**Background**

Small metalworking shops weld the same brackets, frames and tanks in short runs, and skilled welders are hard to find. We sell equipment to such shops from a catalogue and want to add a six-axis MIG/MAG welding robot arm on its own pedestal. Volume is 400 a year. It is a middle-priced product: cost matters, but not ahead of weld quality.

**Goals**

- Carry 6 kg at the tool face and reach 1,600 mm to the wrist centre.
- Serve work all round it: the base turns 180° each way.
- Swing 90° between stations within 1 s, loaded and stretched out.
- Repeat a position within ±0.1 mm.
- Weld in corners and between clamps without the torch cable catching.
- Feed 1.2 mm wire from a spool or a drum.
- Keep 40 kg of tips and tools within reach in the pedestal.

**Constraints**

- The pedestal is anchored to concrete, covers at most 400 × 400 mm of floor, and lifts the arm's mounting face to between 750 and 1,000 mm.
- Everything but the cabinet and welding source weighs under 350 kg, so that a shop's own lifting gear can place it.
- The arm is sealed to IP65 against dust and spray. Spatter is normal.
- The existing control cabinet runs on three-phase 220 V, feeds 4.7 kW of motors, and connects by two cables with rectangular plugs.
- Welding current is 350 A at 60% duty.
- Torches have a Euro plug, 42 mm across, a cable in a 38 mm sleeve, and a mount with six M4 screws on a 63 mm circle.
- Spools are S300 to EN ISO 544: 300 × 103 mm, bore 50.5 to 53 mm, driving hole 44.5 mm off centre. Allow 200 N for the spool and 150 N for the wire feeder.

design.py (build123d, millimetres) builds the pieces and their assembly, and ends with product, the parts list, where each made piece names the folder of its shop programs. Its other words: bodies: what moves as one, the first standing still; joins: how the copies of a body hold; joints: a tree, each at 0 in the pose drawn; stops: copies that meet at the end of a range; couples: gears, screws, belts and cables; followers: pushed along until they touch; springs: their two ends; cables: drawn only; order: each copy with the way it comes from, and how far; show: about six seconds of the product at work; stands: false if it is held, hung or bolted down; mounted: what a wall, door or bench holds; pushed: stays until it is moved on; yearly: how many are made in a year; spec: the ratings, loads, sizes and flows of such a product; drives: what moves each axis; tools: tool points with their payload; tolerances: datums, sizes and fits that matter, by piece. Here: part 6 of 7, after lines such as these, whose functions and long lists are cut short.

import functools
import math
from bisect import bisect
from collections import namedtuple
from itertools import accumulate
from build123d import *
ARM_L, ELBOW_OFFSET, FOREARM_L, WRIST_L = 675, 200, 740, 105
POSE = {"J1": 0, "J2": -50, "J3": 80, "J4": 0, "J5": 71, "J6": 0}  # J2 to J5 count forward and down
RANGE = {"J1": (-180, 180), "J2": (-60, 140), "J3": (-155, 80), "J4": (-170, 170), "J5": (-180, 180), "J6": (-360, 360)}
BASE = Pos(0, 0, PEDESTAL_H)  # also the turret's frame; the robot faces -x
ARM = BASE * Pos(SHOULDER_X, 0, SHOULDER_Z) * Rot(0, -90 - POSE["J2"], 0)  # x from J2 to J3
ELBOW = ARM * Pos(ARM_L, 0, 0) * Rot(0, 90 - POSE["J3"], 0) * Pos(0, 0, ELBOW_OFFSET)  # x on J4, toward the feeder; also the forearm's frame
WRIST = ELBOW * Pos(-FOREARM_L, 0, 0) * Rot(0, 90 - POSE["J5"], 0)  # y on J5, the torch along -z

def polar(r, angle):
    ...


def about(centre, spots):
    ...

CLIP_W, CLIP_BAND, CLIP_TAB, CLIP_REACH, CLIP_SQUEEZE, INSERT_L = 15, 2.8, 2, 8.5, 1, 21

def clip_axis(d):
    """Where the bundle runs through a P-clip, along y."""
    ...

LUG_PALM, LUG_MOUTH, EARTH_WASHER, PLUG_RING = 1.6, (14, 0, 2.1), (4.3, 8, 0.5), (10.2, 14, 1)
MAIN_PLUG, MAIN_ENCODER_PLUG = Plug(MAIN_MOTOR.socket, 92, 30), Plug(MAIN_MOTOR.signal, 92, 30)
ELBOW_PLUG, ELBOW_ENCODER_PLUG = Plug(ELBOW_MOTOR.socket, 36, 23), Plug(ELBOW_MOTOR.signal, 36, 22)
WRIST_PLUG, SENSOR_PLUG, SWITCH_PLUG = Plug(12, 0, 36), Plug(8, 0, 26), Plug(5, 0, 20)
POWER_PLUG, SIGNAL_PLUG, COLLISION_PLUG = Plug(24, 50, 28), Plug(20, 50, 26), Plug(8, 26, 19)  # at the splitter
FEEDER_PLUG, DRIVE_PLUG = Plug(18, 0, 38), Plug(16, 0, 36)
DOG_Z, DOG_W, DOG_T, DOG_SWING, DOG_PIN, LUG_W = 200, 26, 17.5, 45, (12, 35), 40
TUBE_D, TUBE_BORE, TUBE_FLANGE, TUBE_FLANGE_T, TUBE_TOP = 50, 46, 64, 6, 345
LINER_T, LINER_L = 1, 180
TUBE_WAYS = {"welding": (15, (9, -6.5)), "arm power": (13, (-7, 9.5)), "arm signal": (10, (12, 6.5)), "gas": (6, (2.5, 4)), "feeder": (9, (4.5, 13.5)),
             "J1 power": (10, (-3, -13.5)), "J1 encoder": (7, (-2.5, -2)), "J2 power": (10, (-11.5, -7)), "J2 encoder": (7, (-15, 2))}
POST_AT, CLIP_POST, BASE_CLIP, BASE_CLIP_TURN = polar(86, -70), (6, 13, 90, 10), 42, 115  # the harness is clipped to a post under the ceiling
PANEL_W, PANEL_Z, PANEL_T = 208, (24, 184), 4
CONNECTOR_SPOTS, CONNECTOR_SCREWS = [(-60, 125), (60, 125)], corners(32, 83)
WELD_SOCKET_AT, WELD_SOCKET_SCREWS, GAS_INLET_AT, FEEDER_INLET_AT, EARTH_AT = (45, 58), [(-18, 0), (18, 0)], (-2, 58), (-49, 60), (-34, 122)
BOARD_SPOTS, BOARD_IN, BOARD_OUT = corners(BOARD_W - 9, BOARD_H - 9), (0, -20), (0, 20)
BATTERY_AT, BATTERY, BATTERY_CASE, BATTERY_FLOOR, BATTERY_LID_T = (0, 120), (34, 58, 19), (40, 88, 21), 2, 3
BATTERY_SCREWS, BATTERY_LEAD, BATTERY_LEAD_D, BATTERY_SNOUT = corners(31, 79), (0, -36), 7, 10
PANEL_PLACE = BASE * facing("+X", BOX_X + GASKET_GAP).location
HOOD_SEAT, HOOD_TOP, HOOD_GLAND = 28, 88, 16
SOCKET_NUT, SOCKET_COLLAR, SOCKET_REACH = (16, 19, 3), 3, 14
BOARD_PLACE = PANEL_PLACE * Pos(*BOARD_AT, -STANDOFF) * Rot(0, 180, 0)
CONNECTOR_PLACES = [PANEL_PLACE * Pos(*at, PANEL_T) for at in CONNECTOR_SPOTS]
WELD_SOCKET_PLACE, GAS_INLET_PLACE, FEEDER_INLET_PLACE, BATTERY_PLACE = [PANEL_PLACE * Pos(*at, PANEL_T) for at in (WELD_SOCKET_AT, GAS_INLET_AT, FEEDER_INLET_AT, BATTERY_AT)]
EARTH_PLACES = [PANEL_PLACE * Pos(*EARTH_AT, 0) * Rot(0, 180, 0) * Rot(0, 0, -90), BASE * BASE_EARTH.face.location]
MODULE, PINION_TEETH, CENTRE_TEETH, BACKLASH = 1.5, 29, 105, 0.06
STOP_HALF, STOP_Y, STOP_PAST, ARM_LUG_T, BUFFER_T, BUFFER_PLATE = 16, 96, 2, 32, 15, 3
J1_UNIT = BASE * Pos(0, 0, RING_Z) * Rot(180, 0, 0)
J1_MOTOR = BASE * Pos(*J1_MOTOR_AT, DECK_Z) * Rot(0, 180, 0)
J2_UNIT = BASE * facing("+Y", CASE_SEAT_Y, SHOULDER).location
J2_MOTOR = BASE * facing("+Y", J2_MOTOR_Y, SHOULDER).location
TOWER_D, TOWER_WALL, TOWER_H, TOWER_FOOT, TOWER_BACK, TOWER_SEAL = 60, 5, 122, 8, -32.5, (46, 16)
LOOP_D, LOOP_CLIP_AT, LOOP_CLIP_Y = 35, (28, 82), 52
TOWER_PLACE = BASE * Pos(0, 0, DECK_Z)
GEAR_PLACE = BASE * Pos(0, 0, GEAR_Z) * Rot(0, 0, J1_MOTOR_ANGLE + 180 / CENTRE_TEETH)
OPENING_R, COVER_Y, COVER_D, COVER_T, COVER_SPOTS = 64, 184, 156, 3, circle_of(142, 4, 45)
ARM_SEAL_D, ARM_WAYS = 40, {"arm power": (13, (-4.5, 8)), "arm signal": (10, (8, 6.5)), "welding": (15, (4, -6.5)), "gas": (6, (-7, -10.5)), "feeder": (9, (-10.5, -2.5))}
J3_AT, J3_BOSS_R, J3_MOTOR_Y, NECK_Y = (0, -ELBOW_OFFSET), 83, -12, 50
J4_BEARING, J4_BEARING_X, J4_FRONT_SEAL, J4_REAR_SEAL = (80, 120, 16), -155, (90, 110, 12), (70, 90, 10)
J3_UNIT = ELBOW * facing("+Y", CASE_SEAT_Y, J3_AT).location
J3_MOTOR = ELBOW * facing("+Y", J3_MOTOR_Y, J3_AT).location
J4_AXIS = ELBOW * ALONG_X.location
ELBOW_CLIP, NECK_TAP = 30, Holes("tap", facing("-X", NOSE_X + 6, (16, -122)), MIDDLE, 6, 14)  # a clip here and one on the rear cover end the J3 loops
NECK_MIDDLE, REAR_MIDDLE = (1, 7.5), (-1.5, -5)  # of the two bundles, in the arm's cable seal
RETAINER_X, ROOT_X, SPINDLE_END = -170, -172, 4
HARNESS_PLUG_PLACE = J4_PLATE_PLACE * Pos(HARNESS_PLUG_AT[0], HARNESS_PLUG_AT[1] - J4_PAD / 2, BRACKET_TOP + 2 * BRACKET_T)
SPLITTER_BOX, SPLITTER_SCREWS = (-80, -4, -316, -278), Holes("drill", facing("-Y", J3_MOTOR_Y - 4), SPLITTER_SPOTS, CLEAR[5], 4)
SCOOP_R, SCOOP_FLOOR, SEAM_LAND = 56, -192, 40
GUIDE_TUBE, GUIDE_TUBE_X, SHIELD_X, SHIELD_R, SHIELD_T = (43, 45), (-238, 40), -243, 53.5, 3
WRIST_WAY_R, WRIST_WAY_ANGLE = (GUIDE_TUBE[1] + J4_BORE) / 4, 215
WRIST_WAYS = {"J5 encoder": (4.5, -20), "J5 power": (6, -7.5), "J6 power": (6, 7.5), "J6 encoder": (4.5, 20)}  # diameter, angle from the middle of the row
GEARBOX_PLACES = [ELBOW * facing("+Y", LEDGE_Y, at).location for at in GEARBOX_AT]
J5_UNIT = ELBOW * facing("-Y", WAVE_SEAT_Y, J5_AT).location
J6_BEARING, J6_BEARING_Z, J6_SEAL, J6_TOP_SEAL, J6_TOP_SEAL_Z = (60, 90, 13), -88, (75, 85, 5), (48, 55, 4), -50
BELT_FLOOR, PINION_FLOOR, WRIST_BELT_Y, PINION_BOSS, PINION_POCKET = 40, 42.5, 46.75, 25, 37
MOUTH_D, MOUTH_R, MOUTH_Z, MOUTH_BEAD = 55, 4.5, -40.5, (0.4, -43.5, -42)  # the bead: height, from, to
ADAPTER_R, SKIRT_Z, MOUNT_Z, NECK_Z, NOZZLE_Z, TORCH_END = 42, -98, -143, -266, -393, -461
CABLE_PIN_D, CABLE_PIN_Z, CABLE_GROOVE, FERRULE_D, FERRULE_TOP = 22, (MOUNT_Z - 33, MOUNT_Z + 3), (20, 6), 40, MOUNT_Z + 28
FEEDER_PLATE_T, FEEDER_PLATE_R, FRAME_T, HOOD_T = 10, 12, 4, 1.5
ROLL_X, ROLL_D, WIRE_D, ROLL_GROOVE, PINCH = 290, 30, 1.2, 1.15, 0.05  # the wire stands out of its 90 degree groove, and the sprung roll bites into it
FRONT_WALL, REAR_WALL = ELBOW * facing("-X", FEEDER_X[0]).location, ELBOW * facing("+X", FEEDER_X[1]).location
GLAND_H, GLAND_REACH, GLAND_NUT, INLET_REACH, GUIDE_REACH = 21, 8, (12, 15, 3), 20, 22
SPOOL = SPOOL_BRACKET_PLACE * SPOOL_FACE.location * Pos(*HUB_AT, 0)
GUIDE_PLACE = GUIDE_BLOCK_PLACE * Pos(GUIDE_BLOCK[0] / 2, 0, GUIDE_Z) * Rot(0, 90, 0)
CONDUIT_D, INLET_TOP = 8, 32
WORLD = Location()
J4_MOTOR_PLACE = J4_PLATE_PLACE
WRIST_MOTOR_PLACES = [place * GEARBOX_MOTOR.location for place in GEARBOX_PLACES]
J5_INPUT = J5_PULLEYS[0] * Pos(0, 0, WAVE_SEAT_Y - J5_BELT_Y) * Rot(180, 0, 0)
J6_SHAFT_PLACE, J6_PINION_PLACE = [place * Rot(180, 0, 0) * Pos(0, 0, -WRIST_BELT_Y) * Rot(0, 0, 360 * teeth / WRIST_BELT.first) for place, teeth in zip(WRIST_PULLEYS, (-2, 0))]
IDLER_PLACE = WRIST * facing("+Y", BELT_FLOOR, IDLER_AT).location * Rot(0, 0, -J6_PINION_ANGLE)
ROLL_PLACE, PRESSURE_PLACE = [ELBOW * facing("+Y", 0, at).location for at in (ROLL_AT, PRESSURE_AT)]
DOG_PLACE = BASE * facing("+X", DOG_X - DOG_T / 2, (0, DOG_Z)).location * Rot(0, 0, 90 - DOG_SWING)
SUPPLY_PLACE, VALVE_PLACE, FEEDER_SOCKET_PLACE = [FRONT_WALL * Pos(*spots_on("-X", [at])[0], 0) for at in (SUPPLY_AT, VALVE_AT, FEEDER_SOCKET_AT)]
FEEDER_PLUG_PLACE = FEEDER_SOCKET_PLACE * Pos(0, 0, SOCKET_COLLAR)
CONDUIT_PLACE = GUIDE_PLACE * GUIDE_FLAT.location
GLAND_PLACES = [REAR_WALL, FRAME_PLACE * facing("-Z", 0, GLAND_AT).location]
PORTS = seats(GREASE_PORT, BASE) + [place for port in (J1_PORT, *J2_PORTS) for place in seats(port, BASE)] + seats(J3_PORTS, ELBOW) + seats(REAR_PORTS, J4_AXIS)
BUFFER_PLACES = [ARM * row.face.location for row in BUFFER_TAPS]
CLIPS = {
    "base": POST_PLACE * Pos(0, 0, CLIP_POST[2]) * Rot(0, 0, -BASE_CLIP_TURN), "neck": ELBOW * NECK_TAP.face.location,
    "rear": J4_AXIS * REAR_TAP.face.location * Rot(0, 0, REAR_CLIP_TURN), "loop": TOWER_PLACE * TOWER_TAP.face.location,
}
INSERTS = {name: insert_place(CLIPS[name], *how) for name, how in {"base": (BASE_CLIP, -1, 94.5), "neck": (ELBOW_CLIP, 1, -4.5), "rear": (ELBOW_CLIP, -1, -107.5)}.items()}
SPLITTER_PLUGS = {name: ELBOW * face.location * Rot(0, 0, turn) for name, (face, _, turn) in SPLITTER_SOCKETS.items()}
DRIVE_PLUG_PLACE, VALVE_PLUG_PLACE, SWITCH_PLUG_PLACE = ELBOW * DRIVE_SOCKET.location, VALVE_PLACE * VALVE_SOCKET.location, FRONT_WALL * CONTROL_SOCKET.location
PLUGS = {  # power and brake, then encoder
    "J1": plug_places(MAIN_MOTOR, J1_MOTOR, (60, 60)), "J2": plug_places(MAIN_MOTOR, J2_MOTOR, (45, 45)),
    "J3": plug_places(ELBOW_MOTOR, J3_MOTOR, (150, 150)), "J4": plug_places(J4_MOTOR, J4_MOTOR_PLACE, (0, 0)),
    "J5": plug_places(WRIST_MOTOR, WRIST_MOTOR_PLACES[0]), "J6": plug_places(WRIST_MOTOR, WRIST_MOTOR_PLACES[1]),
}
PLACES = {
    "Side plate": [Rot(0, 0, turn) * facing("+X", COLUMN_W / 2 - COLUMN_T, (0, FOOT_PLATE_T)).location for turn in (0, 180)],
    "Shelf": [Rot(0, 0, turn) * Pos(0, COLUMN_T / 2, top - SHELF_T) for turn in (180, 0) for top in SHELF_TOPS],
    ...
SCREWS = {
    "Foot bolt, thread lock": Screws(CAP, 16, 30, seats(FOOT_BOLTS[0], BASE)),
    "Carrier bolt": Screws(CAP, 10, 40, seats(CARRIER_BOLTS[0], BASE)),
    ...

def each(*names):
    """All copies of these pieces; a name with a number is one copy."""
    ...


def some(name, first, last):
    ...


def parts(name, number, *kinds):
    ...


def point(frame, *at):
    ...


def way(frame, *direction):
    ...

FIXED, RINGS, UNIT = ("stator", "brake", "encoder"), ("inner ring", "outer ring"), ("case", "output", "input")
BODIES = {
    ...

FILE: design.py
    "elbow": each("Elbow", "J3 reducer case", "J3 O-ring", "J3 case bolt", "J3 motor O-ring", "J3 motor screw", "J4 motor screw", "Elbow plug", "Elbow encoder plug", *some("Grease plug", 5, 8), *some("Plug ring", 5, 8), "J4 grease screw", "J4 bearing outer ring", "J4 retainer", "J4 retainer screw",
                  "J4 front seal", "Retainer O-ring", "Rear cover", "Rear cover screw", "J4 rear seal", "Rear O-ring", "J4 motor plate", "J4 plate screw", "Pinion seal", "Pinion shim", "Outer spacer", "Connector bracket", "Bracket screw", "Harness socket", "Harness plug", "Splitter", "Splitter screw",
                  "Feeder bracket", "Feeder bracket screw, thread lock", "Feeder frame", "Feeder frame screw, thread lock", "Feeder hood", "Hood screw", "Feeder door", "Door screw", "Hood knob", "Knob screw", "Wire drive", "Wire drive screw, thread lock", "Euro socket", "Euro plug",
                  "Case pin-3", "Elbow clip", "Neck clip insert", "Rear clip insert", *some("Clip screw", 2, 3), "Arm power plug", "Arm signal plug", "Wrist signal plug", "Collision plug", "Feeder plug", "Drive plug", "Valve plug", "Switch plug",
                  "Bracket grommet", "Insulating plate", "Insulating bush", "Pressure lever", "Pressure adjuster", "Feeder socket-2", "Socket nut-2",
                  "Welding socket-2", "Feeder socket screw", "Gas valve", "Gas fitting", "Conduit coupling", "Feeder gland", *some("Gland nut", 1, 2)) + parts("J3 motor", 1, *FIXED) + parts("J4 motor", 1, *FIXED) + some("Pinion bearing outer ring", 1, 2),
    "feed roll": each("Feed roll"),
    "pressure roll": each("Pressure roll"),
    "J3 rotor": each("J3 motor rotor", "J3 reducer input", "Draw bolt, thread lock-2"),
    "J4 rotor": each("J4 motor rotor", "J4 pinion", "Inner spacer", "Pinion lock nut") + some("Pinion bearing inner ring", 1, 2),
    "forearm": each("Forearm", "J4 spindle", "J4 ring gear", "J4 gear screw", "Output ring", "J4 bearing inner ring", "Forearm bolt", "Wrist housing", "Seam dowel", "Seam screw", "Forearm cable seal", "Gearbox plate", "Gearbox screw", "Tension screw",
                    "Spindle shim", "Root dowel", "Guide tube", "Guide flange", "Guide post", "Guide flange screw", "Access plug", "Encoder plug",
                    "Wrist motor screw", "Wrist plug", "J5 belt", "J6 belt", "J5 reducer housing", "J5 reducer screw", "Forearm gasket", "Forearm cover", "Forearm cover screw")
               + some("Bevel gearbox case", 1, 2) + parts("Wrist motor", 1, *FIXED) + parts("Wrist motor", 2, *FIXED),
    "J5 rotor": each("Wrist motor rotor-1", "Bevel gearbox input-1"),
    "J5 drive pulley": each("Bevel gearbox output-1", "Side pulley-1", "Side pulley screw, thread lock-1"),
    "J5 input": each("J5 reducer input", "J5 pulley", "J5 pulley screw", "Small bearing outer ring-2"),
    "J6 rotor": each("Wrist motor rotor-2", "Bevel gearbox input-2"),
    "J6 drive pulley": each("Bevel gearbox output-2", "Side pulley-2", "Side pulley screw, thread lock-2"),
    "wrist": each("Wrist body", "J5 reducer output", "Adapter plate", "Adapter screw, thread lock", "Rim screw", "Wrist dowel-1", "Wrist dowel-2", "Wrist belt", "J6 bearing outer ring", "J6 retainer", "J6 retainer screw", "J6 seal", "J6 upper seal",
                  "Small bearing outer ring-1", "Thrust bearing outer ring", "Thrust shim", "Ring nut", "Nose bearing", "Idler bush", "Idler bearing inner ring", "Idler screw, thread lock", "J6 grease screw"),
    "idler": each("Idler bearing outer ring"),
    "J6 shaft": each("J6 shaft", "Side pulley-3", "Side pulley screw, thread lock-3", "Wrist pulley-1", "Wrist pulley screw, thread lock-1", "Pulley key-1", "Pulley key-2", "Pulley shim", "Pulley spacer") + some("Small bearing inner ring", 1, 2),
    "J6 pinion": each("J6 pinion", "Pinion pulley", "Pulley washer", "Pinion pulley screw, thread lock", "Thrust bearing inner ring"),
    "flange": each("Tool flange", "J6 ring gear", "Bell mouth", "J6 shim", "J6 gear screw", "J6 bearing inner ring", "Wrist dowel-3", "Torch adapter", "Torch adapter screw", "Torch mount", "Torch mount screw",
                   "Torch cable end", "Torch cable screw", "Torch boot", "Torch neck", "Tip holder", "Contact tip", "Gas nozzle"),
}


def hinge(name, on, moves, frame, axis=(0, 0, 1), **more):
    limits = {"range": [end - POSE[name] for end in RANGE[name]]} if name in RANGE else {}
    return {"name": name, "type": "hinge", "on": on, "moves": moves, "at": point(frame, 0, 0, 0), "axis": way(frame, *axis), **limits, **more}


def spindle(name, on, frame, **more):
    return hinge(name, on, name, frame, **more)


DOWNWARD = (0, 0, -1)
# Each axis has its whole range; the controller fences off the poses in which torch or feeder would meet base, turret or forearm.
# With this torch cable fitted, it also limits J5 to 100 degrees each way, and J4 and J6 together to 220 degrees of twist.
JOINTS = [
    hinge("J1", "base", "turret", J1_UNIT, DOWNWARD),
    hinge("J2", "turret", "lower arm", J2_UNIT, DOWNWARD),
    hinge("J3", "lower arm", "elbow", J3_UNIT, DOWNWARD),
    hinge("J4", "elbow", "forearm", J4_AXIS * Pos(0, 0, J4_BEARING_X + J4_BEARING[2] / 2)),
    hinge("J5", "forearm", "wrist", J5_UNIT),
    hinge("J6", "wrist", "flange", WRIST * Pos(0, 0, J6_BEARING_Z + J6_BEARING[2] / 2)),
    spindle("J1 centre gear", "turret", GEAR_PLACE), spindle("J1 rotor", "turret", J1_MOTOR, axis=DOWNWARD), spindle("J2 rotor", "turret", J2_MOTOR, axis=DOWNWARD),
    spindle("J3 rotor", "elbow", J3_MOTOR, axis=DOWNWARD), spindle("J4 rotor", "elbow", J4_MOTOR_PLACE),
    spindle("J5 input", "forearm", J5_INPUT), spindle("J5 drive pulley", "forearm", GEARBOX_PLACES[0], axis=DOWNWARD), spindle("J5 rotor", "forearm", WRIST_MOTOR_PLACES[0]),
    spindle("J6 pinion", "wrist", J6_PINION_PLACE * Pos(0, 0, BELT_FLOOR)), spindle("J6 shaft", "wrist", J6_SHAFT_PLACE * Pos(0, 0, BELT_FLOOR)), spindle("J6 drive pulley", "forearm", GEARBOX_PLACES[1]), spindle("J6 rotor", "forearm", WRIST_MOTOR_PLACES[1]),
    spindle("idler", "wrist", IDLER_PLACE * Pos(0, 0, WRIST_BELT_Y - BELT_FLOOR)),
    spindle("feed roll", "elbow", ROLL_PLACE), spindle("pressure roll", "elbow", PRESSURE_PLACE),
    spindle("spool hub", "turret", SPOOL, holds_by=["Brake washer-1", "Spool hub-1"]),
    spindle("stop dog", "base", DOG_PLACE, range=[0, 2 * DOG_SWING]),
]


def unit(follows, drive, ratio, *between):
    return {"follows": follows, "drive": drive, "ratio": ratio, "between": each(*between), "unit": True}


def belted(follows, drive, by, *between):
    return {"follows": follows, "drive": drive, "between": each(*between), "belt": f"{by}-1"}


COUPLES = [
    unit("J1 centre gear", "J1", -32.54, "J1 reducer input", "J1 reducer output"),  # the motor rides on the reducer's case
    {"follows": "J1 rotor", "drive": "J1 centre gear", "ratio": -CENTRE_TEETH / PINION_TEETH, "between": each("J1 pinion", "Centre gear")},
    unit("J2 rotor", "J2", 171, "J2 reducer input", "J2 reducer output"),
    unit("J3 rotor", "J3", -105, "J3 reducer input", "J3 reducer output"),
    unit("J4 rotor", "J4", 60, "J4 pinion", "J4 ring gear"),
    unit("J5 input", "J5", -50, "J5 reducer input", "J5 reducer output"),
    belted("J5 drive pulley", "J5 input", "J5 belt", "Side pulley-1", "J5 pulley"),
    unit("J5 rotor", "J5 drive pulley", 1, "Bevel gearbox input-1", "Bevel gearbox output-1"),
    unit("J6 pinion", "J6", 50, "J6 pinion", "J6 ring gear"),
    belted("J6 shaft", "J6 pinion", "Wrist belt", "Wrist pulley", "Pinion pulley"),
    belted("J6 drive pulley", "J6 shaft", "J6 belt", "Side pulley-2", "Side pulley-3"),  # the J6 motor also turns one to one with J5, which the controller adds
    unit("J6 rotor", "J6 drive pulley", 1, "Bevel gearbox input-2", "Bevel gearbox output-2"),
]


def drive(joint, name, number, rated, peak, speed, **more):
    return {"joint": joint, "by": parts(name, number, "stator", "rotor"), "rated": rated, "peak": peak, "speed": speed, "brake": True, **more}


DRIVES = [
    drive("J1", "Main motor", 1, 490, 1225, 145), drive("J2", "Main motor", 2, 784, 1960, 105), drive("J3", "J3 motor", 1, 260, 780, 170),
    drive("J4", "J4 motor", 1, 45, 120, 440), drive("J5", "Wrist motor", 1, 20, 50, 435), drive("J6", "Wrist motor", 2, 10, 20, 520, **{"with": "J5"}),
    {"joint": "feed roll", "by": each("Wire drive", "Feed roll"), "rated": 3, "peak": 6, "speed": 1150},
]


def joined(how, to, *copies):
    return [[copy, each(to)[0], how] for copy in each(*copies)]


JOINS = [  # the pedestal has MAG fillet welds
    *joined("weld", "Foot plate", "Web", "Side plate"), *joined("weld", "Top plate", "Web", "Side plate"), *joined("weld", "Web", "Side plate", "Shelf"),
    *joined("weld", "Side plate-1", "Shelf"), *joined("weld", "Side plate-2", "Shelf"),
    *joined("press", "Top plate", "Foot dowel", "Clocking pin-1"), *joined("press", "Base", "Cable tube", "Stop pin", "Clocking pin-2"), *joined("glue", "Base", "Dog buffer"), *joined("press", "Cable tube", "Tube liner"),
    *joined("press", "Cable tower", "J1 cable seal"), *joined("press", "Lower arm", "Clocking pin-3", "Clocking pin-4"), *joined("press", "Elbow", "Case pin-3"), *joined("press", "J4 spindle", "Root dowel"), *joined("glue", "Guide flange", "Guide tube"),
    *joined("press", "Turret", "J1 seal", "Case pin-1", "Case pin-2"), *joined("press", "J1 reducer input", "J1 bearing inner ring"),
    *joined("press", "J4 retainer", "J4 front seal"), *joined("press", "Rear cover", "J4 rear seal"), *joined("press", "J4 motor plate", "Pinion seal"),
    *joined("press", "J4 pinion", *some("Pinion bearing inner ring", 1, 2)), *joined("snap", "J6 ring gear", "Bell mouth"),
    *joined("clamp", "Base clip", "Base clip insert"), *joined("clamp", "Elbow clip-1", "Neck clip insert"), *joined("clamp", "Elbow clip-2", "Rear clip insert"),
    *joined("press", "Wrist housing", "Seam dowel", "Access plug"), *joined("press", "J4 spindle", "Forearm cable seal"), *joined("snap", "Arm cover-1", "Arm cable seal-1"), *joined("snap", "Arm cover-2", "Arm cable seal-2"),
    *joined("glue", "J5 pulley", "Small bearing outer ring-2"), *joined("press", "J6 shaft", "Small bearing inner ring-1"),  # glue: retaining compound
    *joined("press", "Idler bush", "Idler bearing inner ring"), *joined("press", "Spool hub", "Drive pin"), *joined("snap", "Feeder bracket", "Bracket grommet"),
    *joined("press", "Wrist body", "Wrist dowel-1", "Wrist dowel-2", "J6 upper seal", "Nose bearing"),
    *joined("press", "J6 retainer", "J6 seal"), *joined("press", "Tool flange", "Wrist dowel-3"), *joined("snap", "Torch mount", "Torch boot"),
]

X, Y, Z = (1, 0, 0), (0, 1, 0), (0, 0, 1)


def first(*names):
    return {"put": each(*names)}


def put(frame, axis, travel, *names):
    """They come along that axis of the frame; a negative travel, from its other side."""
    return {"put": [copy for name in names for copy in ([name] if name[0] == "@" else each(name))], "from": way(frame, *[math.copysign(1, travel) * v for v in axis]), "travel": abs(travel)}


def drive_in(name, start=1, end=None, sunk_by=0):
    s = SCREWS[name]
    return put(s.places[start - 1], Z, s.length + sunk_by + 2, *some(name, start, end or len(s.places)))


def group(name, *steps):
    return {"group": name, "steps": list(steps)}


def wound(name):
    return {"put": each(name), "in_place": "wound"}  # an endless belt is looped over its pulleys before they reach their places


def plugs(*numbers):
    return [put(PORTS[k - 1], Z, 15, f"{name}-{k}") for k in numbers for name in ("Plug ring", "Grease plug")]


def earth(k):
    return [put(EARTH_PLACES[k - 1], Z, 20, f"{name}-{k}") for name in ("Earth washer", "Earth lug", "Earth screw")]


def servo(name, number):
    return parts(name, number, "rotor", *FIXED)


def geared_motor(joint, name, number, frame, o_ring_copy, bolt):
    return group(f"{joint} motor", first(*servo(name, number)), put(frame, Z, 55, o_ring_copy), put(frame, Z, 50, f"{joint} reducer input"), drive_in("Draw bolt, thread lock", bolt, bolt, 45))


def clipped(name, clip, *screws):
    insert = [put(INSERTS[name], Z, -INSERT_L, f"{name.capitalize()} clip insert")] if name in INSERTS else []
    return [put(CLIPS[name], Z, 10, clip), *insert, drive_in(*screws)]


def wrist_drive(k, joint):
    place, shaft = GEARBOX_PLACES[k - 1], WRIST_MOTOR_PLACES[k - 1]
    return group(f"{joint} drive", first(*parts("Bevel gearbox", k, *UNIT)), put(shaft, Z, -30, *servo("Wrist motor", k)), drive_in("Wrist motor screw", 4 * k - 3, 4 * k), put(shaft, Z, -20, f"Wrist plug-{k}", f"Encoder plug-{k}"),
                 put(place, Z, 40, f"Gearbox plate-{k}"), drive_in("Gearbox screw", 4 * k - 3, 4 * k), put(place, Z, 35, f"Side pulley-{k}"), drive_in("Side pulley screw, thread lock", k, k))


ORDER = [
    first("Foot plate"), put(WORLD, Z, 50, "Web"), put(WORLD, X, 50, "Side plate-1"), put(WORLD, X, -50, "Side plate-2"), put(WORLD, Y, -160, "Shelf-1", "Shelf-2"), put(WORLD, Y, 160, "Shelf-3", "Shelf-4"), put(WORLD, Z, 50, "Top plate"),
    put(WORLD, Z, 15, "Foot dowel", "Clocking pin-1"),
    put(WORLD, Z, -50, "Anchor stud"), put(WORLD, Z, 25, "Anchor washer"), put(WORLD, Z, 22, "Anchor nut"),  # the studs are bonded in the floor, and the pedestal is lowered onto them
    group("turret", first("Turret"), put(BASE, Z, -110, "J1 seal"), put(BASE, Z, -12, "Case pin-1"), put(BASE, Y, 12, "Case pin-2"),
          group("J1 reducer", first(*parts("J1 reducer", 1, *UNIT)), put(BASE, Z, 100, "J1 O-ring"), put(BASE, Z, 40, "Centre gear"), drive_in("Centre gear screw"), put(BASE, Z, 20, "Gear spacer"), put(BASE, Z, 15, *parts("J1 bearing", 1, *RINGS))),
          put(BASE, Z, -100, "@J1 reducer"), drive_in("J1 case bolt"), *plugs(2, 3, 4)),
    group("base", first("Base"), put(BASE, Z, 20, "Tube O-ring", "Carrier O-ring", "Clocking pin-2"), put(BASE, Z, 60, "Cable tube"), put(BASE, Z, 40, "Dog buffer"), put(BASE, Z, 70, "Stop dog"), put(BASE, X, 40, "Stop pin"),
          *plugs(1), put(BASE, Y, -15, "Type plate"), drive_in("Type plate screw"),
          put(BASE, Z, 160, "@turret"), drive_in("Carrier bolt"), put(BASE, Z, 190, "Tube liner"),
          group("connector plate", first("Connector plate"), put(BASE, X, 20, "Base connector", "Connector hood", "Signal connector", "Signal hood", "Welding socket-1"), drive_in("Connector screw"),
                put(BASE, X, 25, "Gas inlet", "Feeder socket-1"), put(BASE, X, -20, "Gland nut-3", "Socket nut-1"), put(BASE, X, 15, "Socket cap"), *earth(1),
                put(BASE, X, 20, "Battery case"), drive_in("Battery screw", 1, 4), put(BASE, X, -10, "Standoff"), put(BASE, X, -10, "Battery board"), drive_in("Board screw")),
          put(BASE, X, 10, "Connector gasket"), put(BASE, X, 30, "@connector plate"), drive_in("Panel screw"),
          put(BASE, Z, -15, "Clip post"), *clipped("base", "Base clip", "Clip screw", 1, 1), *earth(2),
          put(BASE, Z, -10, "Bottom gasket"), put(BASE, Z, -10, "Bottom cover"), drive_in("Bottom cover screw")),
    put(BASE, Z, 50, "@base"), drive_in("Foot bolt, thread lock"),
    put(BASE, X, 25, "Battery"), put(BASE, X, 10, "Battery lid"), drive_in("Battery screw", 5, 8),
    put(BASE, Z, 10, "Tower O-ring"), put(BASE, Z, 10, "Cable tower"), drive_in("Tower screw"), put(BASE, Z, 25, "J1 cable seal"), *clipped("loop", "Loop clip", "Clip screw", 4, 4),
    group("J1 motor", first(*servo("Main motor", 1)), put(J1_MOTOR, Z, 55, "Main motor O-ring-1"), put(J1_MOTOR, Z, 50, "J1 pinion"), put(J1_MOTOR, Z, 10, "Pinion washer"), drive_in("Pinion screw, thread lock")),
    put(BASE, Z, 65, "@J1 motor"), drive_in("J1 motor screw"),
    put(BASE, Y, 25, "J2 O-ring"), put(BASE, Y, 115, *parts("J2 reducer", 1, *UNIT[:2])), drive_in("J2 case bolt"),
    geared_motor("J2", "Main motor", 2, J2_MOTOR, "Main motor O-ring-2", 1), put(BASE, Y, -120, "@J2 motor"), drive_in("J2 motor screw"),
    put(BASE, Y, -20, "Main motor plug-1", "Main encoder plug-1"), put(BASE, Z, 20, "Main motor plug-2", "Main encoder plug-2"),
    group("lower arm", first("Lower arm"), put(ARM, Y, -15, "Clocking pin-3", "Clocking pin-4"),
          *[step for k, buffer in enumerate(each("Stop buffer", "Elbow buffer"), 1) for step in (put(BUFFER_PLACES[k - 1], Z, 5, buffer), drive_in("Buffer screw", k, k, BUFFER_T))]),
    put(ARM, Y, 50, "@lower arm"), drive_in("J2 hub bolt"),
    group("elbow", first("Elbow"), put(ELBOW, Y, 25, "J3 O-ring", "Case pin-3"), put(ELBOW, Y, 105, *parts("J3 reducer", 1, *UNIT[:2])), drive_in("J3 case bolt"), *plugs(5, 6), drive_in("J4 grease screw"),
          put(ELBOW, X, -25, *parts("J4 bearing", 1, *RINGS)),
          group("J4 retainer", first("J4 retainer"), put(ELBOW, X, -15, "J4 front seal"), put(ELBOW, X, 10, "Retainer O-ring")), put(ELBOW, X, -15, "@J4 retainer"), drive_in("J4 retainer screw"),
          group("J4 pinion", first("J4 pinion"), put(ELBOW, Z, -85, *parts("Pinion bearing", 2, *RINGS)), put(ELBOW, Z, -70, "Inner spacer", "Outer spacer"), put(ELBOW, Z, -45, *parts("Pinion bearing", 1, *RINGS)),
                put(ELBOW, Z, -30, "Pinion lock nut")),
          put(ELBOW, Z, -70, "Pinion shim-2"), put(ELBOW, Z, -115, "@J4 pinion"), put(ELBOW, Z, -30, "Pinion shim-1"),
          group("J4 motor plate", first("J4 motor plate"), put(ELBOW, Z, -20, "Pinion seal")), put(ELBOW, Z, -30, "@J4 motor plate"), drive_in("J4 plate screw"),
          group("J4 spindle", first("J4 spindle"), put(ELBOW, X, -70, "J4 ring gear"), drive_in("J4 gear screw"), put(ELBOW, X, -25, "Spindle shim", "Root dowel")), put(ELBOW, X, 175, "@J4 spindle"), put(ELBOW, X, -30, "Output ring"),
          group("rear cover", first("Rear cover"), put(ELBOW, X, 15, "J4 rear seal"), put(ELBOW, X, -10, "Rear O-ring")), put(ELBOW, X, 30, "@rear cover"), drive_in("Rear cover screw"), *plugs(7, 8),
          *clipped("neck", "Elbow clip-1", "Clip screw", 2, 2), *clipped("rear", "Elbow clip-2", "Clip screw", 3, 3),
          put(ELBOW, X, -20, "Forearm"), drive_in("Forearm bolt"), put(ELBOW, X, -12, "Guide post"),
          group("guide tube", first("Guide flange"), put(ELBOW, X, 12, "Guide tube")), put(ELBOW, X, -340, "@guide tube"), drive_in("Guide flange screw"), put(ELBOW, X, 55, "Forearm cable seal"),
          put(ELBOW, Z, -35, *servo("J4 motor", 1)), drive_in("J4 motor screw"), put(ELBOW, Y, -20, "Splitter"), drive_in("Splitter screw"), *[put(place, Z, 15, f"{name.capitalize()} plug") for name, place in SPLITTER_PLUGS.items()],
          geared_motor("J3", "J3 motor", 1, J3_MOTOR, "J3 motor O-ring", 2), put(ELBOW, Y, -110, "@J3 motor"), drive_in("J3 motor screw"),
          put(ELBOW, Z, 15, "Elbow plug-1", "Elbow encoder plug-1"), put(ELBOW, Y, -15, "Elbow plug-2", "Elbow encoder plug-2")),
    put(ARM, Y, -30, "@elbow"), drive_in("J3 hub bolt"),
    put(ARM, Y, 10, "Arm gasket"), put(ARM, Y, 10, "Arm cover"), drive_in("Arm cover screw"), put(ARM, Y, 12, "Arm cable seal"),
    group("harness connector", first("Connector bracket"), put(ELBOW, Z, 22, "Harness socket"), put(ELBOW, Z, -22, "Harness plug")), put(ELBOW, Y, -20, "@harness connector"), drive_in("Bracket screw"),
    group("wrist housing", first("Wrist housing"), put(ELBOW, X, 15, "Seam dowel")), put(ELBOW, X, -15, "@wrist housing"), drive_in("Seam screw", sunk_by=165), put(ELBOW, X, -15, "Access plug"),
    put(ELBOW, Y, -55, *parts("J5 reducer", 1, "housing", "output", "input")), drive_in("J5 reducer screw"),
    group("J5 pulley", first("J5 pulley"), put(ELBOW, Y, -20, *parts("Small bearing", 2, *RINGS))), put(ELBOW, Y, 15, "@J5 pulley"), drive_in("J5 pulley screw"), put(ELBOW, Y, -10, "Adapter plate"), drive_in("Adapter screw, thread lock"),
    group("wrist", first("Wrist body"), put(WRIST, Y, 10, "Wrist dowel-1", "Wrist dowel-2"), put(WRIST, Z, -45, "J6 upper seal"), put(WRIST, Y, 95, "Nose bearing"), put(WRIST, Y, 25, "Thrust shim"),
          group("J6 pinion", first("J6 pinion"), put(WRIST, Y, 30, *parts("Thrust bearing", 1, *RINGS))), put(WRIST, Y, 95, "@J6 pinion"),
          put(WRIST, Y, 10, "Ring nut"), put(WRIST, Y, 20, "Pinion pulley"), put(WRIST, Y, 10, "Pulley washer"), drive_in("Pinion pulley screw, thread lock"),
          group("J6 shaft", first("J6 shaft"), put(J6_SHAFT_PLACE, X, 5, "Pulley key-1"), put(WRIST, Y, -20, "Wrist pulley"), drive_in("Wrist pulley screw, thread lock"), put(WRIST, Y, -10, "Pulley shim"),
                put(WRIST, Y, -10, *parts("Small bearing", 1, *RINGS)), wound("Wrist belt")),
          put(WRIST, Y, 20, "@J6 shaft"),  # the slack belt slides onto the pinion's pulley, which has no flanges
          group("idler", first("Idler bush"), put(WRIST, Y, 10, *parts("Idler bearing", 1, *RINGS))), put(WRIST, Y, 15, "@idler"), drive_in("Idler screw, thread lock"), drive_in("J6 grease screw", 1, 1), drive_in("J6 grease screw", 2, 2),
          group("tool flange", first("Tool flange"), put(WRIST, Z, 20, *parts("J6 bearing", 1, *RINGS)), put(WRIST, Z, 10, "J6 shim"), put(WRIST, Z, 10, "J6 ring gear"), drive_in("J6 gear screw"), put(WRIST, Z, -10, "Wrist dowel-3")),
          put(WRIST, Z, -50, "@tool flange"), group("J6 retainer", first("J6 retainer"), put(WRIST, Z, -10, "J6 seal")), put(WRIST, Z, -25, "@J6 retainer"), drive_in("J6 retainer screw"), put(WRIST, Z, 15, "Bell mouth")),
    put(WRIST, Y, -95, "@wrist"), drive_in("Rim screw"),
    wrist_drive(1, "J5"), put(ELBOW, Y, 50, "@J5 drive"), wound("J5 belt"), drive_in("Tension screw", 1, 2),
    wrist_drive(2, "J6"), put(ELBOW, Y, 50, "@J6 drive"), put(ELBOW, Y, 20, "Pulley spacer"), put(J6_SHAFT_PLACE, X, 5, "Pulley key-2"), put(ELBOW, Y, 20, "Side pulley-3"), drive_in("Side pulley screw, thread lock", 3, 3),
    wound("J6 belt"), drive_in("Tension screw", 3, 4),
    put(ELBOW, Y, 35, "Forearm gasket"), put(ELBOW, Y, 35, "Forearm cover"), drive_in("Forearm cover screw"),
    put(WRIST, Z, -15, "Torch adapter"), drive_in("Torch adapter screw", sunk_by=32),
    group("torch", first("Torch mount"), put(WRIST, Z, 40, "Torch cable end"), drive_in("Torch cable screw", sunk_by=5)), put(WRIST, Z, -35, "@torch"), drive_in("Torch mount screw", sunk_by=115), put(WRIST, Z, -120, "Torch boot"),
    put(WRIST, Z, -20, "Torch neck"), put(WRIST, Z, -15, "Tip holder"), put(WRIST, Z, -10, "Contact tip"), put(WRIST, Z, -70, "Gas nozzle"),
    put(ELBOW, Y, -10, "Feeder bracket"), drive_in("Feeder bracket screw, thread lock"), put(ELBOW, Y, -15, "Bracket grommet"),
    group("feeder", first("Feeder frame"), put(ELBOW, X, 12, "Conduit coupling"), {"put": each("Gland nut-1"), "path": [way(ELBOW, -7, 0, 0), way(ELBOW, 0, 0, 160)]},
          put(ELBOW, Z, -12, "Feeder gland"), put(ELBOW, Z, 160, "Gland nut-2"), put(ELBOW, X, -20, "Feeder socket-2"), {"put": each("Socket nut-2"), "path": [way(ELBOW, 14, 0, 0), way(ELBOW, 0, 0, 160)]},
          put(ELBOW, Z, 160, "Insulating plate"), put(ELBOW, Z, -10, "Insulating bush"),
          {"put": each("Wire drive", "Feed roll", "Pressure roll", "Pressure lever", "Pressure adjuster"), "path": [way(ELBOW, -76, 0, 0), way(ELBOW, 0, 0, 160)]}, drive_in("Wire drive screw, thread lock"),
          put(ELBOW, X, -15, "Welding socket-2"), put(ELBOW, X, -80, "Euro socket"), drive_in("Feeder socket screw"), put(ELBOW, X, -15, "Euro plug")),
    put(ELBOW, Z, 20, "@feeder"), drive_in("Feeder frame screw, thread lock"),
    put(ELBOW, Z, 100, "Gas valve"), put(ELBOW, X, -15, "Gas fitting"), {"put": each("Feeder plug"), "path": [way(ELBOW, -15, 0, 0), way(ELBOW, 0, 200, 0)]},
    put(DRIVE_PLUG_PLACE, Z, 15, "Drive plug"), put(VALVE_PLUG_PLACE, Z, 15, "Valve plug"), put(SWITCH_PLUG_PLACE, Z, 15, "Switch plug"),
    group("hood", first("Feeder hood"), put(ELBOW, Z, 10, "Hood knob"), drive_in("Knob screw")), put(ELBOW, Z, 160, "@hood"), drive_in("Hood screw"), put(ELBOW, Y, 10, "Feeder door"), drive_in("Door screw"),
    put(BASE, X, 20, "Spool bracket"), drive_in("Spool bracket screw, thread lock"), put(SPOOL, Z, 10, "Guard strap"), drive_in("Strap screw"),
    put(SPOOL, Z, 120, "Spool guard"), drive_in("Guard screw", 1, 2), drive_in("Guard screw", 3, 4), drive_in("Guard screw", 5, 6),
    put(SPOOL, Z, 10, "Guide block"), drive_in("Guide block screw, thread lock"), put(GUIDE_PLACE, Z, 10, "Guide arm"), drive_in("Guide arm screw, thread lock", sunk_by=9), put(CONDUIT_PLACE, Z, 55, "Inlet coupling"),
    put(SPOOL, Z, 30, "Spool axle"), put(SPOOL, Z, -20, "Axle washer-1"), put(SPOOL, Z, -16, "Axle nut"), put(SPOOL, Z, 118, "Spool hub"), put(SPOOL, Z, 15, "Drive pin"),
    put(SPOOL, Z, 45, "Brake washer"), put(SPOOL, Z, 40, "Brake spring"), put(SPOOL, Z, 22, "Axle washer-2"), put(SPOOL, Z, 22, "Brake nut"), put(SPOOL, Z, 22, "Spool cap"),
]


def at(body, frame, place, heading):
    return [body, point(frame, *place), way(frame, *heading)]


def via(body, frame, *places):
    """Points that a cable passes on the arc from the one before to the one after."""
    return [[body, point(frame, *place), None] for place in places]


def route(*runs):
    points = [p for run in runs for p in ([run] if isinstance(run[0], str) else run)]
    legs = [Vector(b[1]) - Vector(a[1]) for a, b in zip(points, points[1:])]
    arc = lambda come, go: way(WORLD, *(come.normalized() * go.length + go.normalized() * come.length).normalized())
    return [[body, place, heading or arc(legs[k - 1], legs[k])] for k, (body, place, heading) in enumerate(points)]

def cable(d, finish, *runs):
    return {"d": d, "finish": finish, "through": route(*runs)}


def back(points):
    """The same points, passed the other way."""
    return [[body, place, [-v for v in heading]] for body, place, heading in points[::-1]]


def bundled(line, frame, start):
    """A cable's points beside the middle line of its bundle."""
    side, last, points = Vector(point(frame, *start)) - Vector(line[0][1]), Vector(line[0][2]), []
    for body, place, heading in line:
        ahead = Vector(heading)
        side, last = side - (last + ahead) * (side.dot(ahead) / (1 + last.dot(ahead))), ahead
        points.append([body, point(WORLD, *(Vector(place) + side)), heading])
    return points


def bends(body, frame, *arcs):
    """Points of a cable that leaves along z in arcs of 60 degrees: (turn of the arc's plane, radius)."""
    points = [at(body, frame, (0, 0, 0), Z)]
    for turn, radius in arcs:
        for roll in (turn, 0):
            frame = frame * Rot(0, 0, roll) * Pos(radius, 0, 0) * Rot(0, 30, 0) * Pos(-radius, 0, 0)
            points.append(at(body, frame, (0, 0, 0), Z))
    return points


def out_of(body, place, size):
    return at(body, place, (size.length, 0, size.height), X if size.length else Z)


def into(body, place, size):
    return back([out_of(body, place, size)])


def in_clip(body, name, d, side):
    """Straight through its insert, if it has one."""
    return [at(body, CLIPS[name] * Pos(0, side * end * INSERT_L / 2, 0), clip_axis(d), (0, side, 0)) for end in ((-1, 1) if name in INSERTS else (0,))]


FORWARD, LINER_END, ARM_MOUTH, SLEEVE_END = (-1, 0, 0), TUBE_TOP - LINER_L, COVER_Y + 8, (30, 58)
# Middle lines of the bundles that flex, each between two grips but for the sleeved loops of J2 and J4
BASE_LOOP = route(at("base", BASE, (0, 0, LINER_END), DOWNWARD), via("base", BASE, (1, 34, 95), (-10, 49, 80), (-60, 59, 47), (-102, -13, 30), (-47, -71, 51)), in_clip("base", "base", BASE_CLIP, 1))
J2_LOOP = route(at("lower arm", ARM, (0, ARM_MOUTH, 0), Y), via("turret", BASE, (-165, 261, 384), (-175, 269, 325), (-171, 251, 273), (-137, 237, 233), (-80, 230, 226), (-20, 205, 262), (25, 150, 318), (50, 92, 368)),
                in_clip("turret", "loop", LOOP_D, -1))
NECK_LOOP = route(at("lower arm", ARM, (ARM_L - NECK_MIDDLE[0], ARM_MOUTH, NECK_MIDDLE[1]), Y), via("elbow", ELBOW, (-5, 249, -158), (-27, 243, -97), (-72, 190, -61), (-128, 122, -50), (-163, 62, -70)), in_clip("elbow", "neck", ELBOW_CLIP, 1))
REAR_LOOP = route(at("lower arm", ARM, (ARM_L - REAR_MIDDLE[0], ARM_MOUTH, REAR_MIDDLE[1]), Y), via("elbow", ELBOW, (15, 257, -166), (20, 265, -94), (18, 235, -9), (14, 172, 52)), in_clip("elbow", "rear", ELBOW_CLIP, -1))
WRIST_LOOP = route(at("elbow", J4_AXIS, (*polar(SLEEVE_END[0], WRIST_WAY_ANGLE), SLEEVE_END[1]), Z), via("elbow", ELBOW, (97, -54, -24), (72, -110, -41), (6, -117, -50), (-43, -115, -65)), at("elbow", HARNESS_PLUG_PLACE, (0, 0, 42), DOWNWARD))
# Between connector plate and clip each lead has a service loop, so that the plate can be drawn 100 from the base
SERVICE_LOOPS = {
    "welding": [(159, 45, 59), (40, 10, 114), (45, -63, 158), (125, -89, 149), (146, -60, 78), (65, -34, 44)], "arm power": [(148, -58, 143), (65, 27, 159), (33, 75, 122), (40, 77, 65), (61, 39, 38), (45, -49, 66)],
    "J1 power": [(112, -65, 133), (78, -14, 155), (82, 25, 119), (68, 3, 64)], "J2 power": [(112, -7, 153), (126, 60, 158), (96, 67, 55), (57, 4, 66)], "arm signal": [(145, 58, 140), (81, 67, 42), (71, -38, 32)],
    "feeder": [(109, 7, 27), (97, 85, 63), (98, 70, 112), (78, -50, 78)], "J1 encoder": [(96, 69, 142), (97, -3, 150), (66, -24, 104)],
    "J2 encoder": [(104, 22, 147), (48, 55, 135), (43, 55, 129)], "gas": [(111, 39, 33), (83, 42, 109), (52, -22, 69)],
}


def up_the_tube(spot, depth, name):
    """From a socket on the connector plate through the clip, round a slack turn in the base, and up the hollow J1 to the tower's seal."""
    x, y = TUBE_WAYS[name][1]
    return [at("base", PANEL_PLACE, (*spot, -depth), DOWNWARD), *via("base", BASE, *SERVICE_LOOPS[name]), *back(bundled(BASE_LOOP, BASE, (x, y, LINER_END))), at("turret", TOWER_PLACE, (x, y, TOWER_H + 3), Z)]


def from_connector(number, v, name):
    return up_the_tube(about(CONNECTOR_SPOTS[number], [(0, v)])[0], 13, name)


def through_the_arm(name, loop):
    """From the tower's clip round the J2 loop, through the lower arm, and round a J3 loop to its clip."""
    u, v = ARM_WAYS[name][1]
    inside = [at("lower arm", ARM, (x, 147 + u, v), X) for x in (48, ARM_L - 48)]
    return [*back(bundled(J2_LOOP, ARM, (u, ARM_MOUTH, v))), *inside, *bundled(loop, ARM, (ARM_L - u, ARM_MOUTH, v))]


def through_j4(name):
    """Round the loop behind the elbow, through the spindle's seal, and along the guide tube to the passage."""
    angle, encoder = WRIST_WAYS[name][1], "encoder" in name
    out, side = (math.copysign(4.4, angle), 0) if encoder else (0, math.copysign(3, angle))
    loop = back(bundled(WRIST_LOOP, J4_AXIS * Rot(0, 0, WRIST_WAY_ANGLE), (SLEEVE_END[0] - out, side, SLEEVE_END[1])))
    on_tube = lambda share, x: (*polar(WRIST_WAY_R, angle + WRIST_WAY_ANGLE + (360 - WRIST_WAY_ANGLE) * share), x)
    spiral = [on_tube((1 - math.cos(math.pi * k / 6)) / 2, SCOOP_FLOOR * k / 6) for k in range(1, 6)]
    return [*loop[2 * encoder:], at("forearm", J4_AXIS, on_tube(0, SPINDLE_END + 3), DOWNWARD), *via("forearm", J4_AXIS, *spiral), at("forearm", J4_AXIS, on_tube(1, SCOOP_FLOOR), DOWNWARD)]


def heap(d, turns, radius, start):
    """Spare cable in turns on the floor."""
    loops = [(*about((680 + 35 * math.sin(k / 5), -10 + 30 * math.cos(k / 7)), [polar(radius - 3 * k, start + 60 * k)])[0], d / 2 + 1.3 * k) for k in range(6 * turns - 1)]
    return [*via("base", WORLD, *loops[:-1]), at("base", WORLD, loops[-1], (*polar(1, start - 30), 0))]


def tie(frame, *loop):
    """A cable tie through points (x, z), which it starts along x."""
    knot, *rest = [(x, 0, z) for x, z in loop]
    return cable(3, "#b9bbbd plastic", at("turret", frame, knot, X), via("turret", frame, *rest), at("turret", frame, knot, X))


HANG = [(352, 0, 0, 96), (382, 1, 0.6, -30), (388, 1, 1, -320), (372, 3, 1, -540), (385, 4, 1, -730)]  # the cabinet's cables: x, how far they spread and come together, z
SPARE_CONDUIT = [(*polar(min(132 + 4 * k, 148), 20 + 45 * k), 112 - 1.5 * k) for k in range(16)]
CONDUIT_R = 130  # its least bend: 1.2 mm steel wire is strained 0.46%, and stays elastic
CONDUIT = [*bends("turret", CONDUIT_PLACE * Pos(0, 0, INLET_TOP), (107, 140), (-19, 330), (80, CONDUIT_R), (34, CONDUIT_R), (-4, 140), (-46, CONDUIT_R)),
           *back(bends("elbow", REAR_WALL * Pos(0, 0, GLAND_H), (-81, CONDUIT_R), (-18, 135), (-21, CONDUIT_R)))]
HOSE, SLEEVE, BLACK_CABLE = "#4a4c50 rubber", "#8b8d90 rubber", "#1b1b1d rubber"
POLES = [("red rubber", -1.3), (BLACK_CABLE, 1.3)]
FEEDER_INLET = at("elbow", FEEDER_SOCKET_PLACE, (0, 0, -SOCKET_REACH), DOWNWARD)


def from_splitter(x, z):
    return at("elbow", ELBOW, (x, J3_MOTOR_Y - 48, z), (0, -1, 0))


# Supplies. The controller is a cabinet of its own; its two cables end at the base connectors.
#   Motor bus: six servo amplifiers in the cabinet, 220 V three-phase; peak current J1 and J2 22 A for 3 s, J3 15 A, J4 8 A, J5 and J6 3.5 A.
#     Base connector (two contacts a phase for J1 and J2) -> 2.5 mm2 cables to the J1 and J2 power plugs; arm power cable (1.5 and 0.5 mm2) -> splitter -> J3, J4 and, by the harness connector, J5 and J6.
#   Earth: from the base connector's earth contact to each motor's frame, in its power cable, and by a wire each to the earth screws of connector plate and base.
#   24 V 3.5 A: the six brakes, one relay output each, on two cores of each motor's power cable that are insulated as the phases are; spring-applied, so a stop sets them.
#   5 V 1.2 A: the six encoders, in shielded cables and plugs that carry no motor power: signal connector -> J1, J2; arm signal cable -> splitter -> J3, J4 and, by the wrist signal plug, J5 and J6.
#     With the controller off they count on 3.6 V 0.3 mA from the battery pack, through the battery board's fuse and diode.
#   24 V 10 A from the welding source: feed motor (3.3 A rated, 6.7 A peak), its encoder and the gas valve (0.25 A), in a shielded cable of their own, 1.5 mm2:
#     feeder socket on the connector plate -> feeder cable -> feeder plug -> feeder socket in the feeder's front wall -> drive plug and valve plug.
#   Welding current, 350 A at 60%: welding socket -> 70 mm2 cable, cut to length -> feeder -> Euro socket -> torch cable -> contact tip; the return lead goes to the work.
#     Sockets, wire drive, conduit, spool hub and torch mount are all insulated from the earthed arm.
#   Gas: inlet on the connector plate -> 6 mm hose -> gas valve -> Euro socket -> torch cable -> tip holder -> nozzle.
#   Wire: from a drum, or from a spool on the hub once the guard is cleared -> conduit -> feed rolls -> torch cable -> contact tip.
#     The conduit is locked in the couplings of guide arm and feeder, and its loose turn gives the arm its reach. The conduit for a drum is stowed in the guard.
#   Stop circuit: the cabinet's and the pendant's stop buttons and the torch mount's collision switch lie in a two-channel safety relay, which drops the motor contactors, the brake supply, the arc and the wire feed.
#     The switch's two closed contacts: four cores of the torch cable -> control pins of the Euro socket -> switch plug -> collision plug -> splitter -> arm signal cable -> signal connector.
CABLES = [
    *[cable(d, "#3a3b3d rubber", at("base", place, (0, 14, HOOD_TOP + HOOD_GLAND), Z), via("base", BASE, *[(x + share * k, y + (v - y) * back_by, z) for x, share, back_by, z in HANG]), heap(d, 4, radius, 215))
      for place, (y, _), d, k, v, radius in zip(CONNECTOR_PLACES, CONNECTOR_SPOTS, (18, 14), (-6, 8), (-45, 7), (235, 170))],
    cable(10, SLEEVE, from_connector(0, -18, "J1 power"), via("turret", BASE, (-41, -17, 532), (-90, -46, 510), (-70, -83, 406), (-72, -157, 352)), into("turret", PLUGS["J1"][0], MAIN_PLUG)),
    cable(7, SLEEVE, from_connector(1, -18, "J1 encoder"), via("turret", BASE, (-42, 4, 508), (-78, -15, 476), (-63, -78, 390), (-63, -145, 382), (-54, -183, 426)), into("turret", PLUGS["J1"][1], MAIN_ENCODER_PLUG)),
    cable(10, BLACK_CABLE, from_connector(0, 0, "J2 power"), via("turret", BASE, (-33, -18, 512), (-73, -48, 523)), into("turret", PLUGS["J2"][0], MAIN_PLUG)),
    cable(7, BLACK_CABLE, from_connector(1, 0, "J2 encoder"), via("turret", BASE, (-36, -7, 506), (-63, -57, 506), (-74, -127, 516)), into("turret", PLUGS["J2"][1], MAIN_ENCODER_PLUG)),
    cable(13, BLACK_CABLE, from_connector(0, 18, "arm power"), via("turret", BASE, (8, 20, 509), (41, 46, 514), (55, 58, 500)), through_the_arm("arm power", NECK_LOOP), via("elbow", ELBOW, (-154, 23, -211)), into("elbow", SPLITTER_PLUGS["arm power"], POWER_PLUG)),
    cable(10, BLACK_CABLE, from_connector(1, 18, "arm signal"), via("turret", BASE, (24, 11, 502), (55, 35, 513), (73, 69, 483)), through_the_arm("arm signal", NECK_LOOP), via("elbow", ELBOW, (-172, 23, -216), (-149, 12, -305), (-101, 12, -344)),
          into("elbow", SPLITTER_PLUGS["arm signal"], SIGNAL_PLUG)),
    cable(LOOP_D, SLEEVE, J2_LOOP),
    cable(3, "green rubber", at("base", PANEL_PLACE, (*about(CONNECTOR_SPOTS[0], [(10, -24)])[0], -16), DOWNWARD), via("base", BASE, (144, -47, 83), (160, -37, 73)), at("base", PLACES["Earth lug"][0], LUG_MOUTH, (-1, 0, -0.1))),
    cable(3, "green rubber", at("base", PANEL_PLACE, (*about(CONNECTOR_SPOTS[0], [(10, 24)])[0], -16), DOWNWARD), via("base", BASE, (127, -17, 105), (63, -46, 93), (91, -50, 155)), at("base", PLACES["Earth lug"][1], LUG_MOUTH, (-1, 0, -0.4))),
    *[cable(2, colour, at("base", BATTERY_PLACE, (-k, -BATTERY[1] / 2, 14), (0, -1, -0.5)), at("base", BATTERY_PLACE, (-k, BATTERY_LEAD[1], BATTERY_FLOOR), DOWNWARD), at("base", BATTERY_PLACE, (-k, BATTERY_LEAD[1], -25), DOWNWARD),
            via("base", BATTERY_PLACE, (-k, -23, -38)), at("base", BOARD_PLACE, (BOARD_IN[0] + k, BOARD_IN[1], 10), DOWNWARD)) for colour, k in POLES],
    *[cable(2, colour, at("base", BOARD_PLACE, (BOARD_OUT[0] + k, BOARD_OUT[1], 10), Z), at("base", PANEL_PLACE, (CONNECTOR_SPOTS[1][0] - 10 + k, 140, -13), Z)) for colour, k in POLES],
    cable(7, BLACK_CABLE, at("elbow", ELBOW, (-50, -52, SPLITTER_BOX[3]), Z), via("elbow", ELBOW, (-55, -55, -190), (-52, -72, -144)), into("elbow", PLUGS["J3"][0], ELBOW_PLUG)),
    cable(6, BLACK_CABLE, from_splitter(-28, -288), via("elbow", ELBOW, (-41, -108, -270), (-59, -138, -210), (-61, -150, -158)), into("elbow", PLUGS["J3"][1], ELBOW_ENCODER_PLUG)),
    cable(6, BLACK_CABLE, from_splitter(-66, -296), via("elbow", ELBOW, (-62, -92, -274)), into("elbow", PLUGS["J4"][0], ELBOW_PLUG)),
    cable(6, BLACK_CABLE, from_splitter(-28, -305), into("elbow", PLUGS["J4"][1], ELBOW_ENCODER_PLUG)),
    cable(11, BLACK_CABLE, from_splitter(-50, -288), via("elbow", ELBOW, (-52, -93, -272)), at("elbow", HARNESS_PLUG_PLACE, (0, 0, -70), Z)),
    cable(16, SLEEVE, WRIST_LOOP),
    cable(6, SLEEVE, through_j4("J5 power"), via("forearm", ELBOW, (-225, 51, -3), (-250, 77, -4), (-315, 90, -16)), into("forearm", PLUGS["J5"][0], WRIST_PLUG)),
    cable(6, SLEEVE, through_j4("J6 power"), via("forearm", ELBOW, (-226, 52, 3), (-250, 78, 4), (-310, 90, 16)), into("forearm", PLUGS["J6"][0], WRIST_PLUG)),
    cable(4.5, SLEEVE, out_of("elbow", SPLITTER_PLUGS["wrist signal"], WRIST_PLUG), via("elbow", ELBOW, (-78, -69, -183), (-57, -80, -113), (-41, -103, -72)), through_j4("J5 encoder"),
          via("forearm", ELBOW, (-222, 51, -10), (-253, 74, -10), (-320, 76, -19)), into("forearm", PLUGS["J5"][1], SENSOR_PLUG)),
    cable(4.5, SLEEVE, out_of("elbow", SPLITTER_PLUGS["wrist signal"], WRIST_PLUG), via("elbow", ELBOW, (-60, -53, -170), (-53, -84, -112), (-40, -114, -80)), through_j4("J6 encoder"),
          via("forearm", ELBOW, (-221, 50, 8), (-254, 75, 10), (-315, 77, 19)), into("forearm", PLUGS["J6"][1], SENSOR_PLUG)),
    cable(9, BLACK_CABLE, up_the_tube(FEEDER_INLET_AT, SOCKET_REACH - PANEL_T, "feeder"), via("turret", BASE, (14, 24, 500), (36, 48, 503), (47, 61, 489)), through_the_arm("feeder", REAR_LOOP),
          via("elbow", ELBOW, (40, 68, -5), (82, 18, -37)), into("elbow", FEEDER_PLUG_PLACE, FEEDER_PLUG)),
    cable(6, BLACK_CABLE, FEEDER_INLET, via("elbow", ELBOW, (206, -19, -56), (205, -51, -65), (192, -74, -45)), into("elbow", DRIVE_PLUG_PLACE, DRIVE_PLUG)),
    cable(4, BLACK_CABLE, FEEDER_INLET, via("elbow", ELBOW, (209, -22, -56), (207, -77, -50), (196, -103, -5)), into("elbow", VALVE_PLUG_PLACE, SENSOR_PLUG)),
    cable(4, BLACK_CABLE, out_of("elbow", SPLITTER_PLUGS["collision"], COLLISION_PLUG), via("elbow", ELBOW, (80, -20, -240), (150, 0, -170)), at("elbow", GLAND_PLACES[1], (0, 0, GLAND_H), DOWNWARD),
          at("elbow", GLAND_PLACES[1], (0, 0, -GLAND_REACH), DOWNWARD), via("elbow", ELBOW, (236, 12, -10)), into("elbow", SWITCH_PLUG_PLACE, SWITCH_PLUG)),  # collision switch, four cores
    cable(6, BLACK_CABLE, up_the_tube(GAS_INLET_AT, INLET_REACH - PANEL_T, "gas"), via("turret", BASE, (-1, 5, 504), (13, 43, 524), (8, 71, 495)), through_the_arm("gas", REAR_LOOP), via("elbow", ELBOW, (34, 65, 22), (61, 25, 32), (97, -24, 23)),
          at("elbow", VALVE_PLACE, (0, 0, 24), DOWNWARD)),
    cable(6, BLACK_CABLE, at("elbow", VALVE_PLACE, (0, 0, -FRAME_T - 36), DOWNWARD), at("elbow", ELBOW, (224, -24, -3), (0, 1, -0.3)), at("elbow", FRONT_WALL, (-5, 8, -40), Z), at("elbow", FRONT_WALL, (-5, 8, -20), Z)),
    cable(8, BLACK_CABLE, at("elbow", SUPPLY_PLACE, (0, 0, -9), DOWNWARD), at("elbow", ELBOW, (210, -22, -25), (0, 1, 0.6)), at("elbow", FRONT_WALL, (5, 8, -20), Z)),  # flat insulated copper braid, 70 mm2
    cable(38, "#232528 rubber", at("elbow", FRONT_WALL, (0, 0, 78), Z), at("forearm", ELBOW, (SHIELD_X, 0, 0), FORWARD),
          via("forearm", ELBOW, (-340, 0, 15), (-444, 0, 39), (-525, 0, 58), (-600, 0, 65), (-670, 0, 48)), at("wrist", WRIST, (0, 0, MOUTH_Z), DOWNWARD), at("flange", WRIST, (0, 0, FERRULE_TOP), DOWNWARD)),
    cable(WIRE_D, "copper", at("elbow", REAR_WALL, (0, 0, GLAND_H), DOWNWARD), at("elbow", FRONT_WALL, (0, 0, 78), Z)),
    cable(WIRE_D, "copper", at("flange", WRIST, (0, 0, TORCH_END + 2), DOWNWARD), at("flange", WRIST, (0, 0, TORCH_END - 13), DOWNWARD)),
    cable(15, HOSE, up_the_tube(WELD_SOCKET_AT, 9 - PANEL_T, "welding"), at("turret", BASE, (9, -6.5, 495), Z), via("turret", BASE, (30.5, 38.75, 545)), at("turret", BASE, (52, 84, 495), DOWNWARD),
          through_the_arm("welding", REAR_LOOP), via("elbow", ELBOW, (21, 52, -21), (54, -7, -49), (88, -39, -47)), at("elbow", SUPPLY_PLACE, (0, 0, 38), DOWNWARD)),
    cable(11, HOSE, at("turret", SPOOL, (70, -292, 130), (0.28, 1, 0)), via("turret", SPOOL, (102, -182, 130), (126, -60, 126), *SPARE_CONDUIT[:-1]), at("turret", SPOOL, SPARE_CONDUIT[-1], (0.4, 0.9, 0))),
    cable(CONDUIT_D, "#3b3836 rubber", CONDUIT), cable(12, HOSE, CONDUIT[:2]),  # with a sleeve against kinks
    *[tie(SPOOL * Rot(0, 0, angle), (148, 114), (158, 104), (158, 93), (148, 83), (138, 93), (138, 104)) for angle in (200, 290)],  # round the stowed conduit
]


def held(datums, *table, rounds=()):
    """A piece's locating faces, its bored seats and reamed holes, and its fits about z: (diameter, height, class, roughness)."""
    features = [(point(row.face.location, *spot, -row.depth / 2), row.d, row.fit, 0.08, 1.6) for row in table if row.kind in ("seat", "ream") for spot in row.spots]
    features += [([d / 2, 0, z], d, fit, 0.04, ra) for d, z, fit, ra in rounds]
    return {"general": "ISO 2768-mK", "datums": datums, "features": [{"at": place, "d": d, "size": fit, "position": zone, "ra": ra} for place, d, fit, zone, ra in features]}


def held_round(face, *rounds, table=()):
    """A turned piece, located by a face (radius, height) and by its first fit."""
    return held([[face[0], 0, face[1]], [rounds[0][0] / 2, 0, rounds[0][1]]], *table, rounds=rounds)
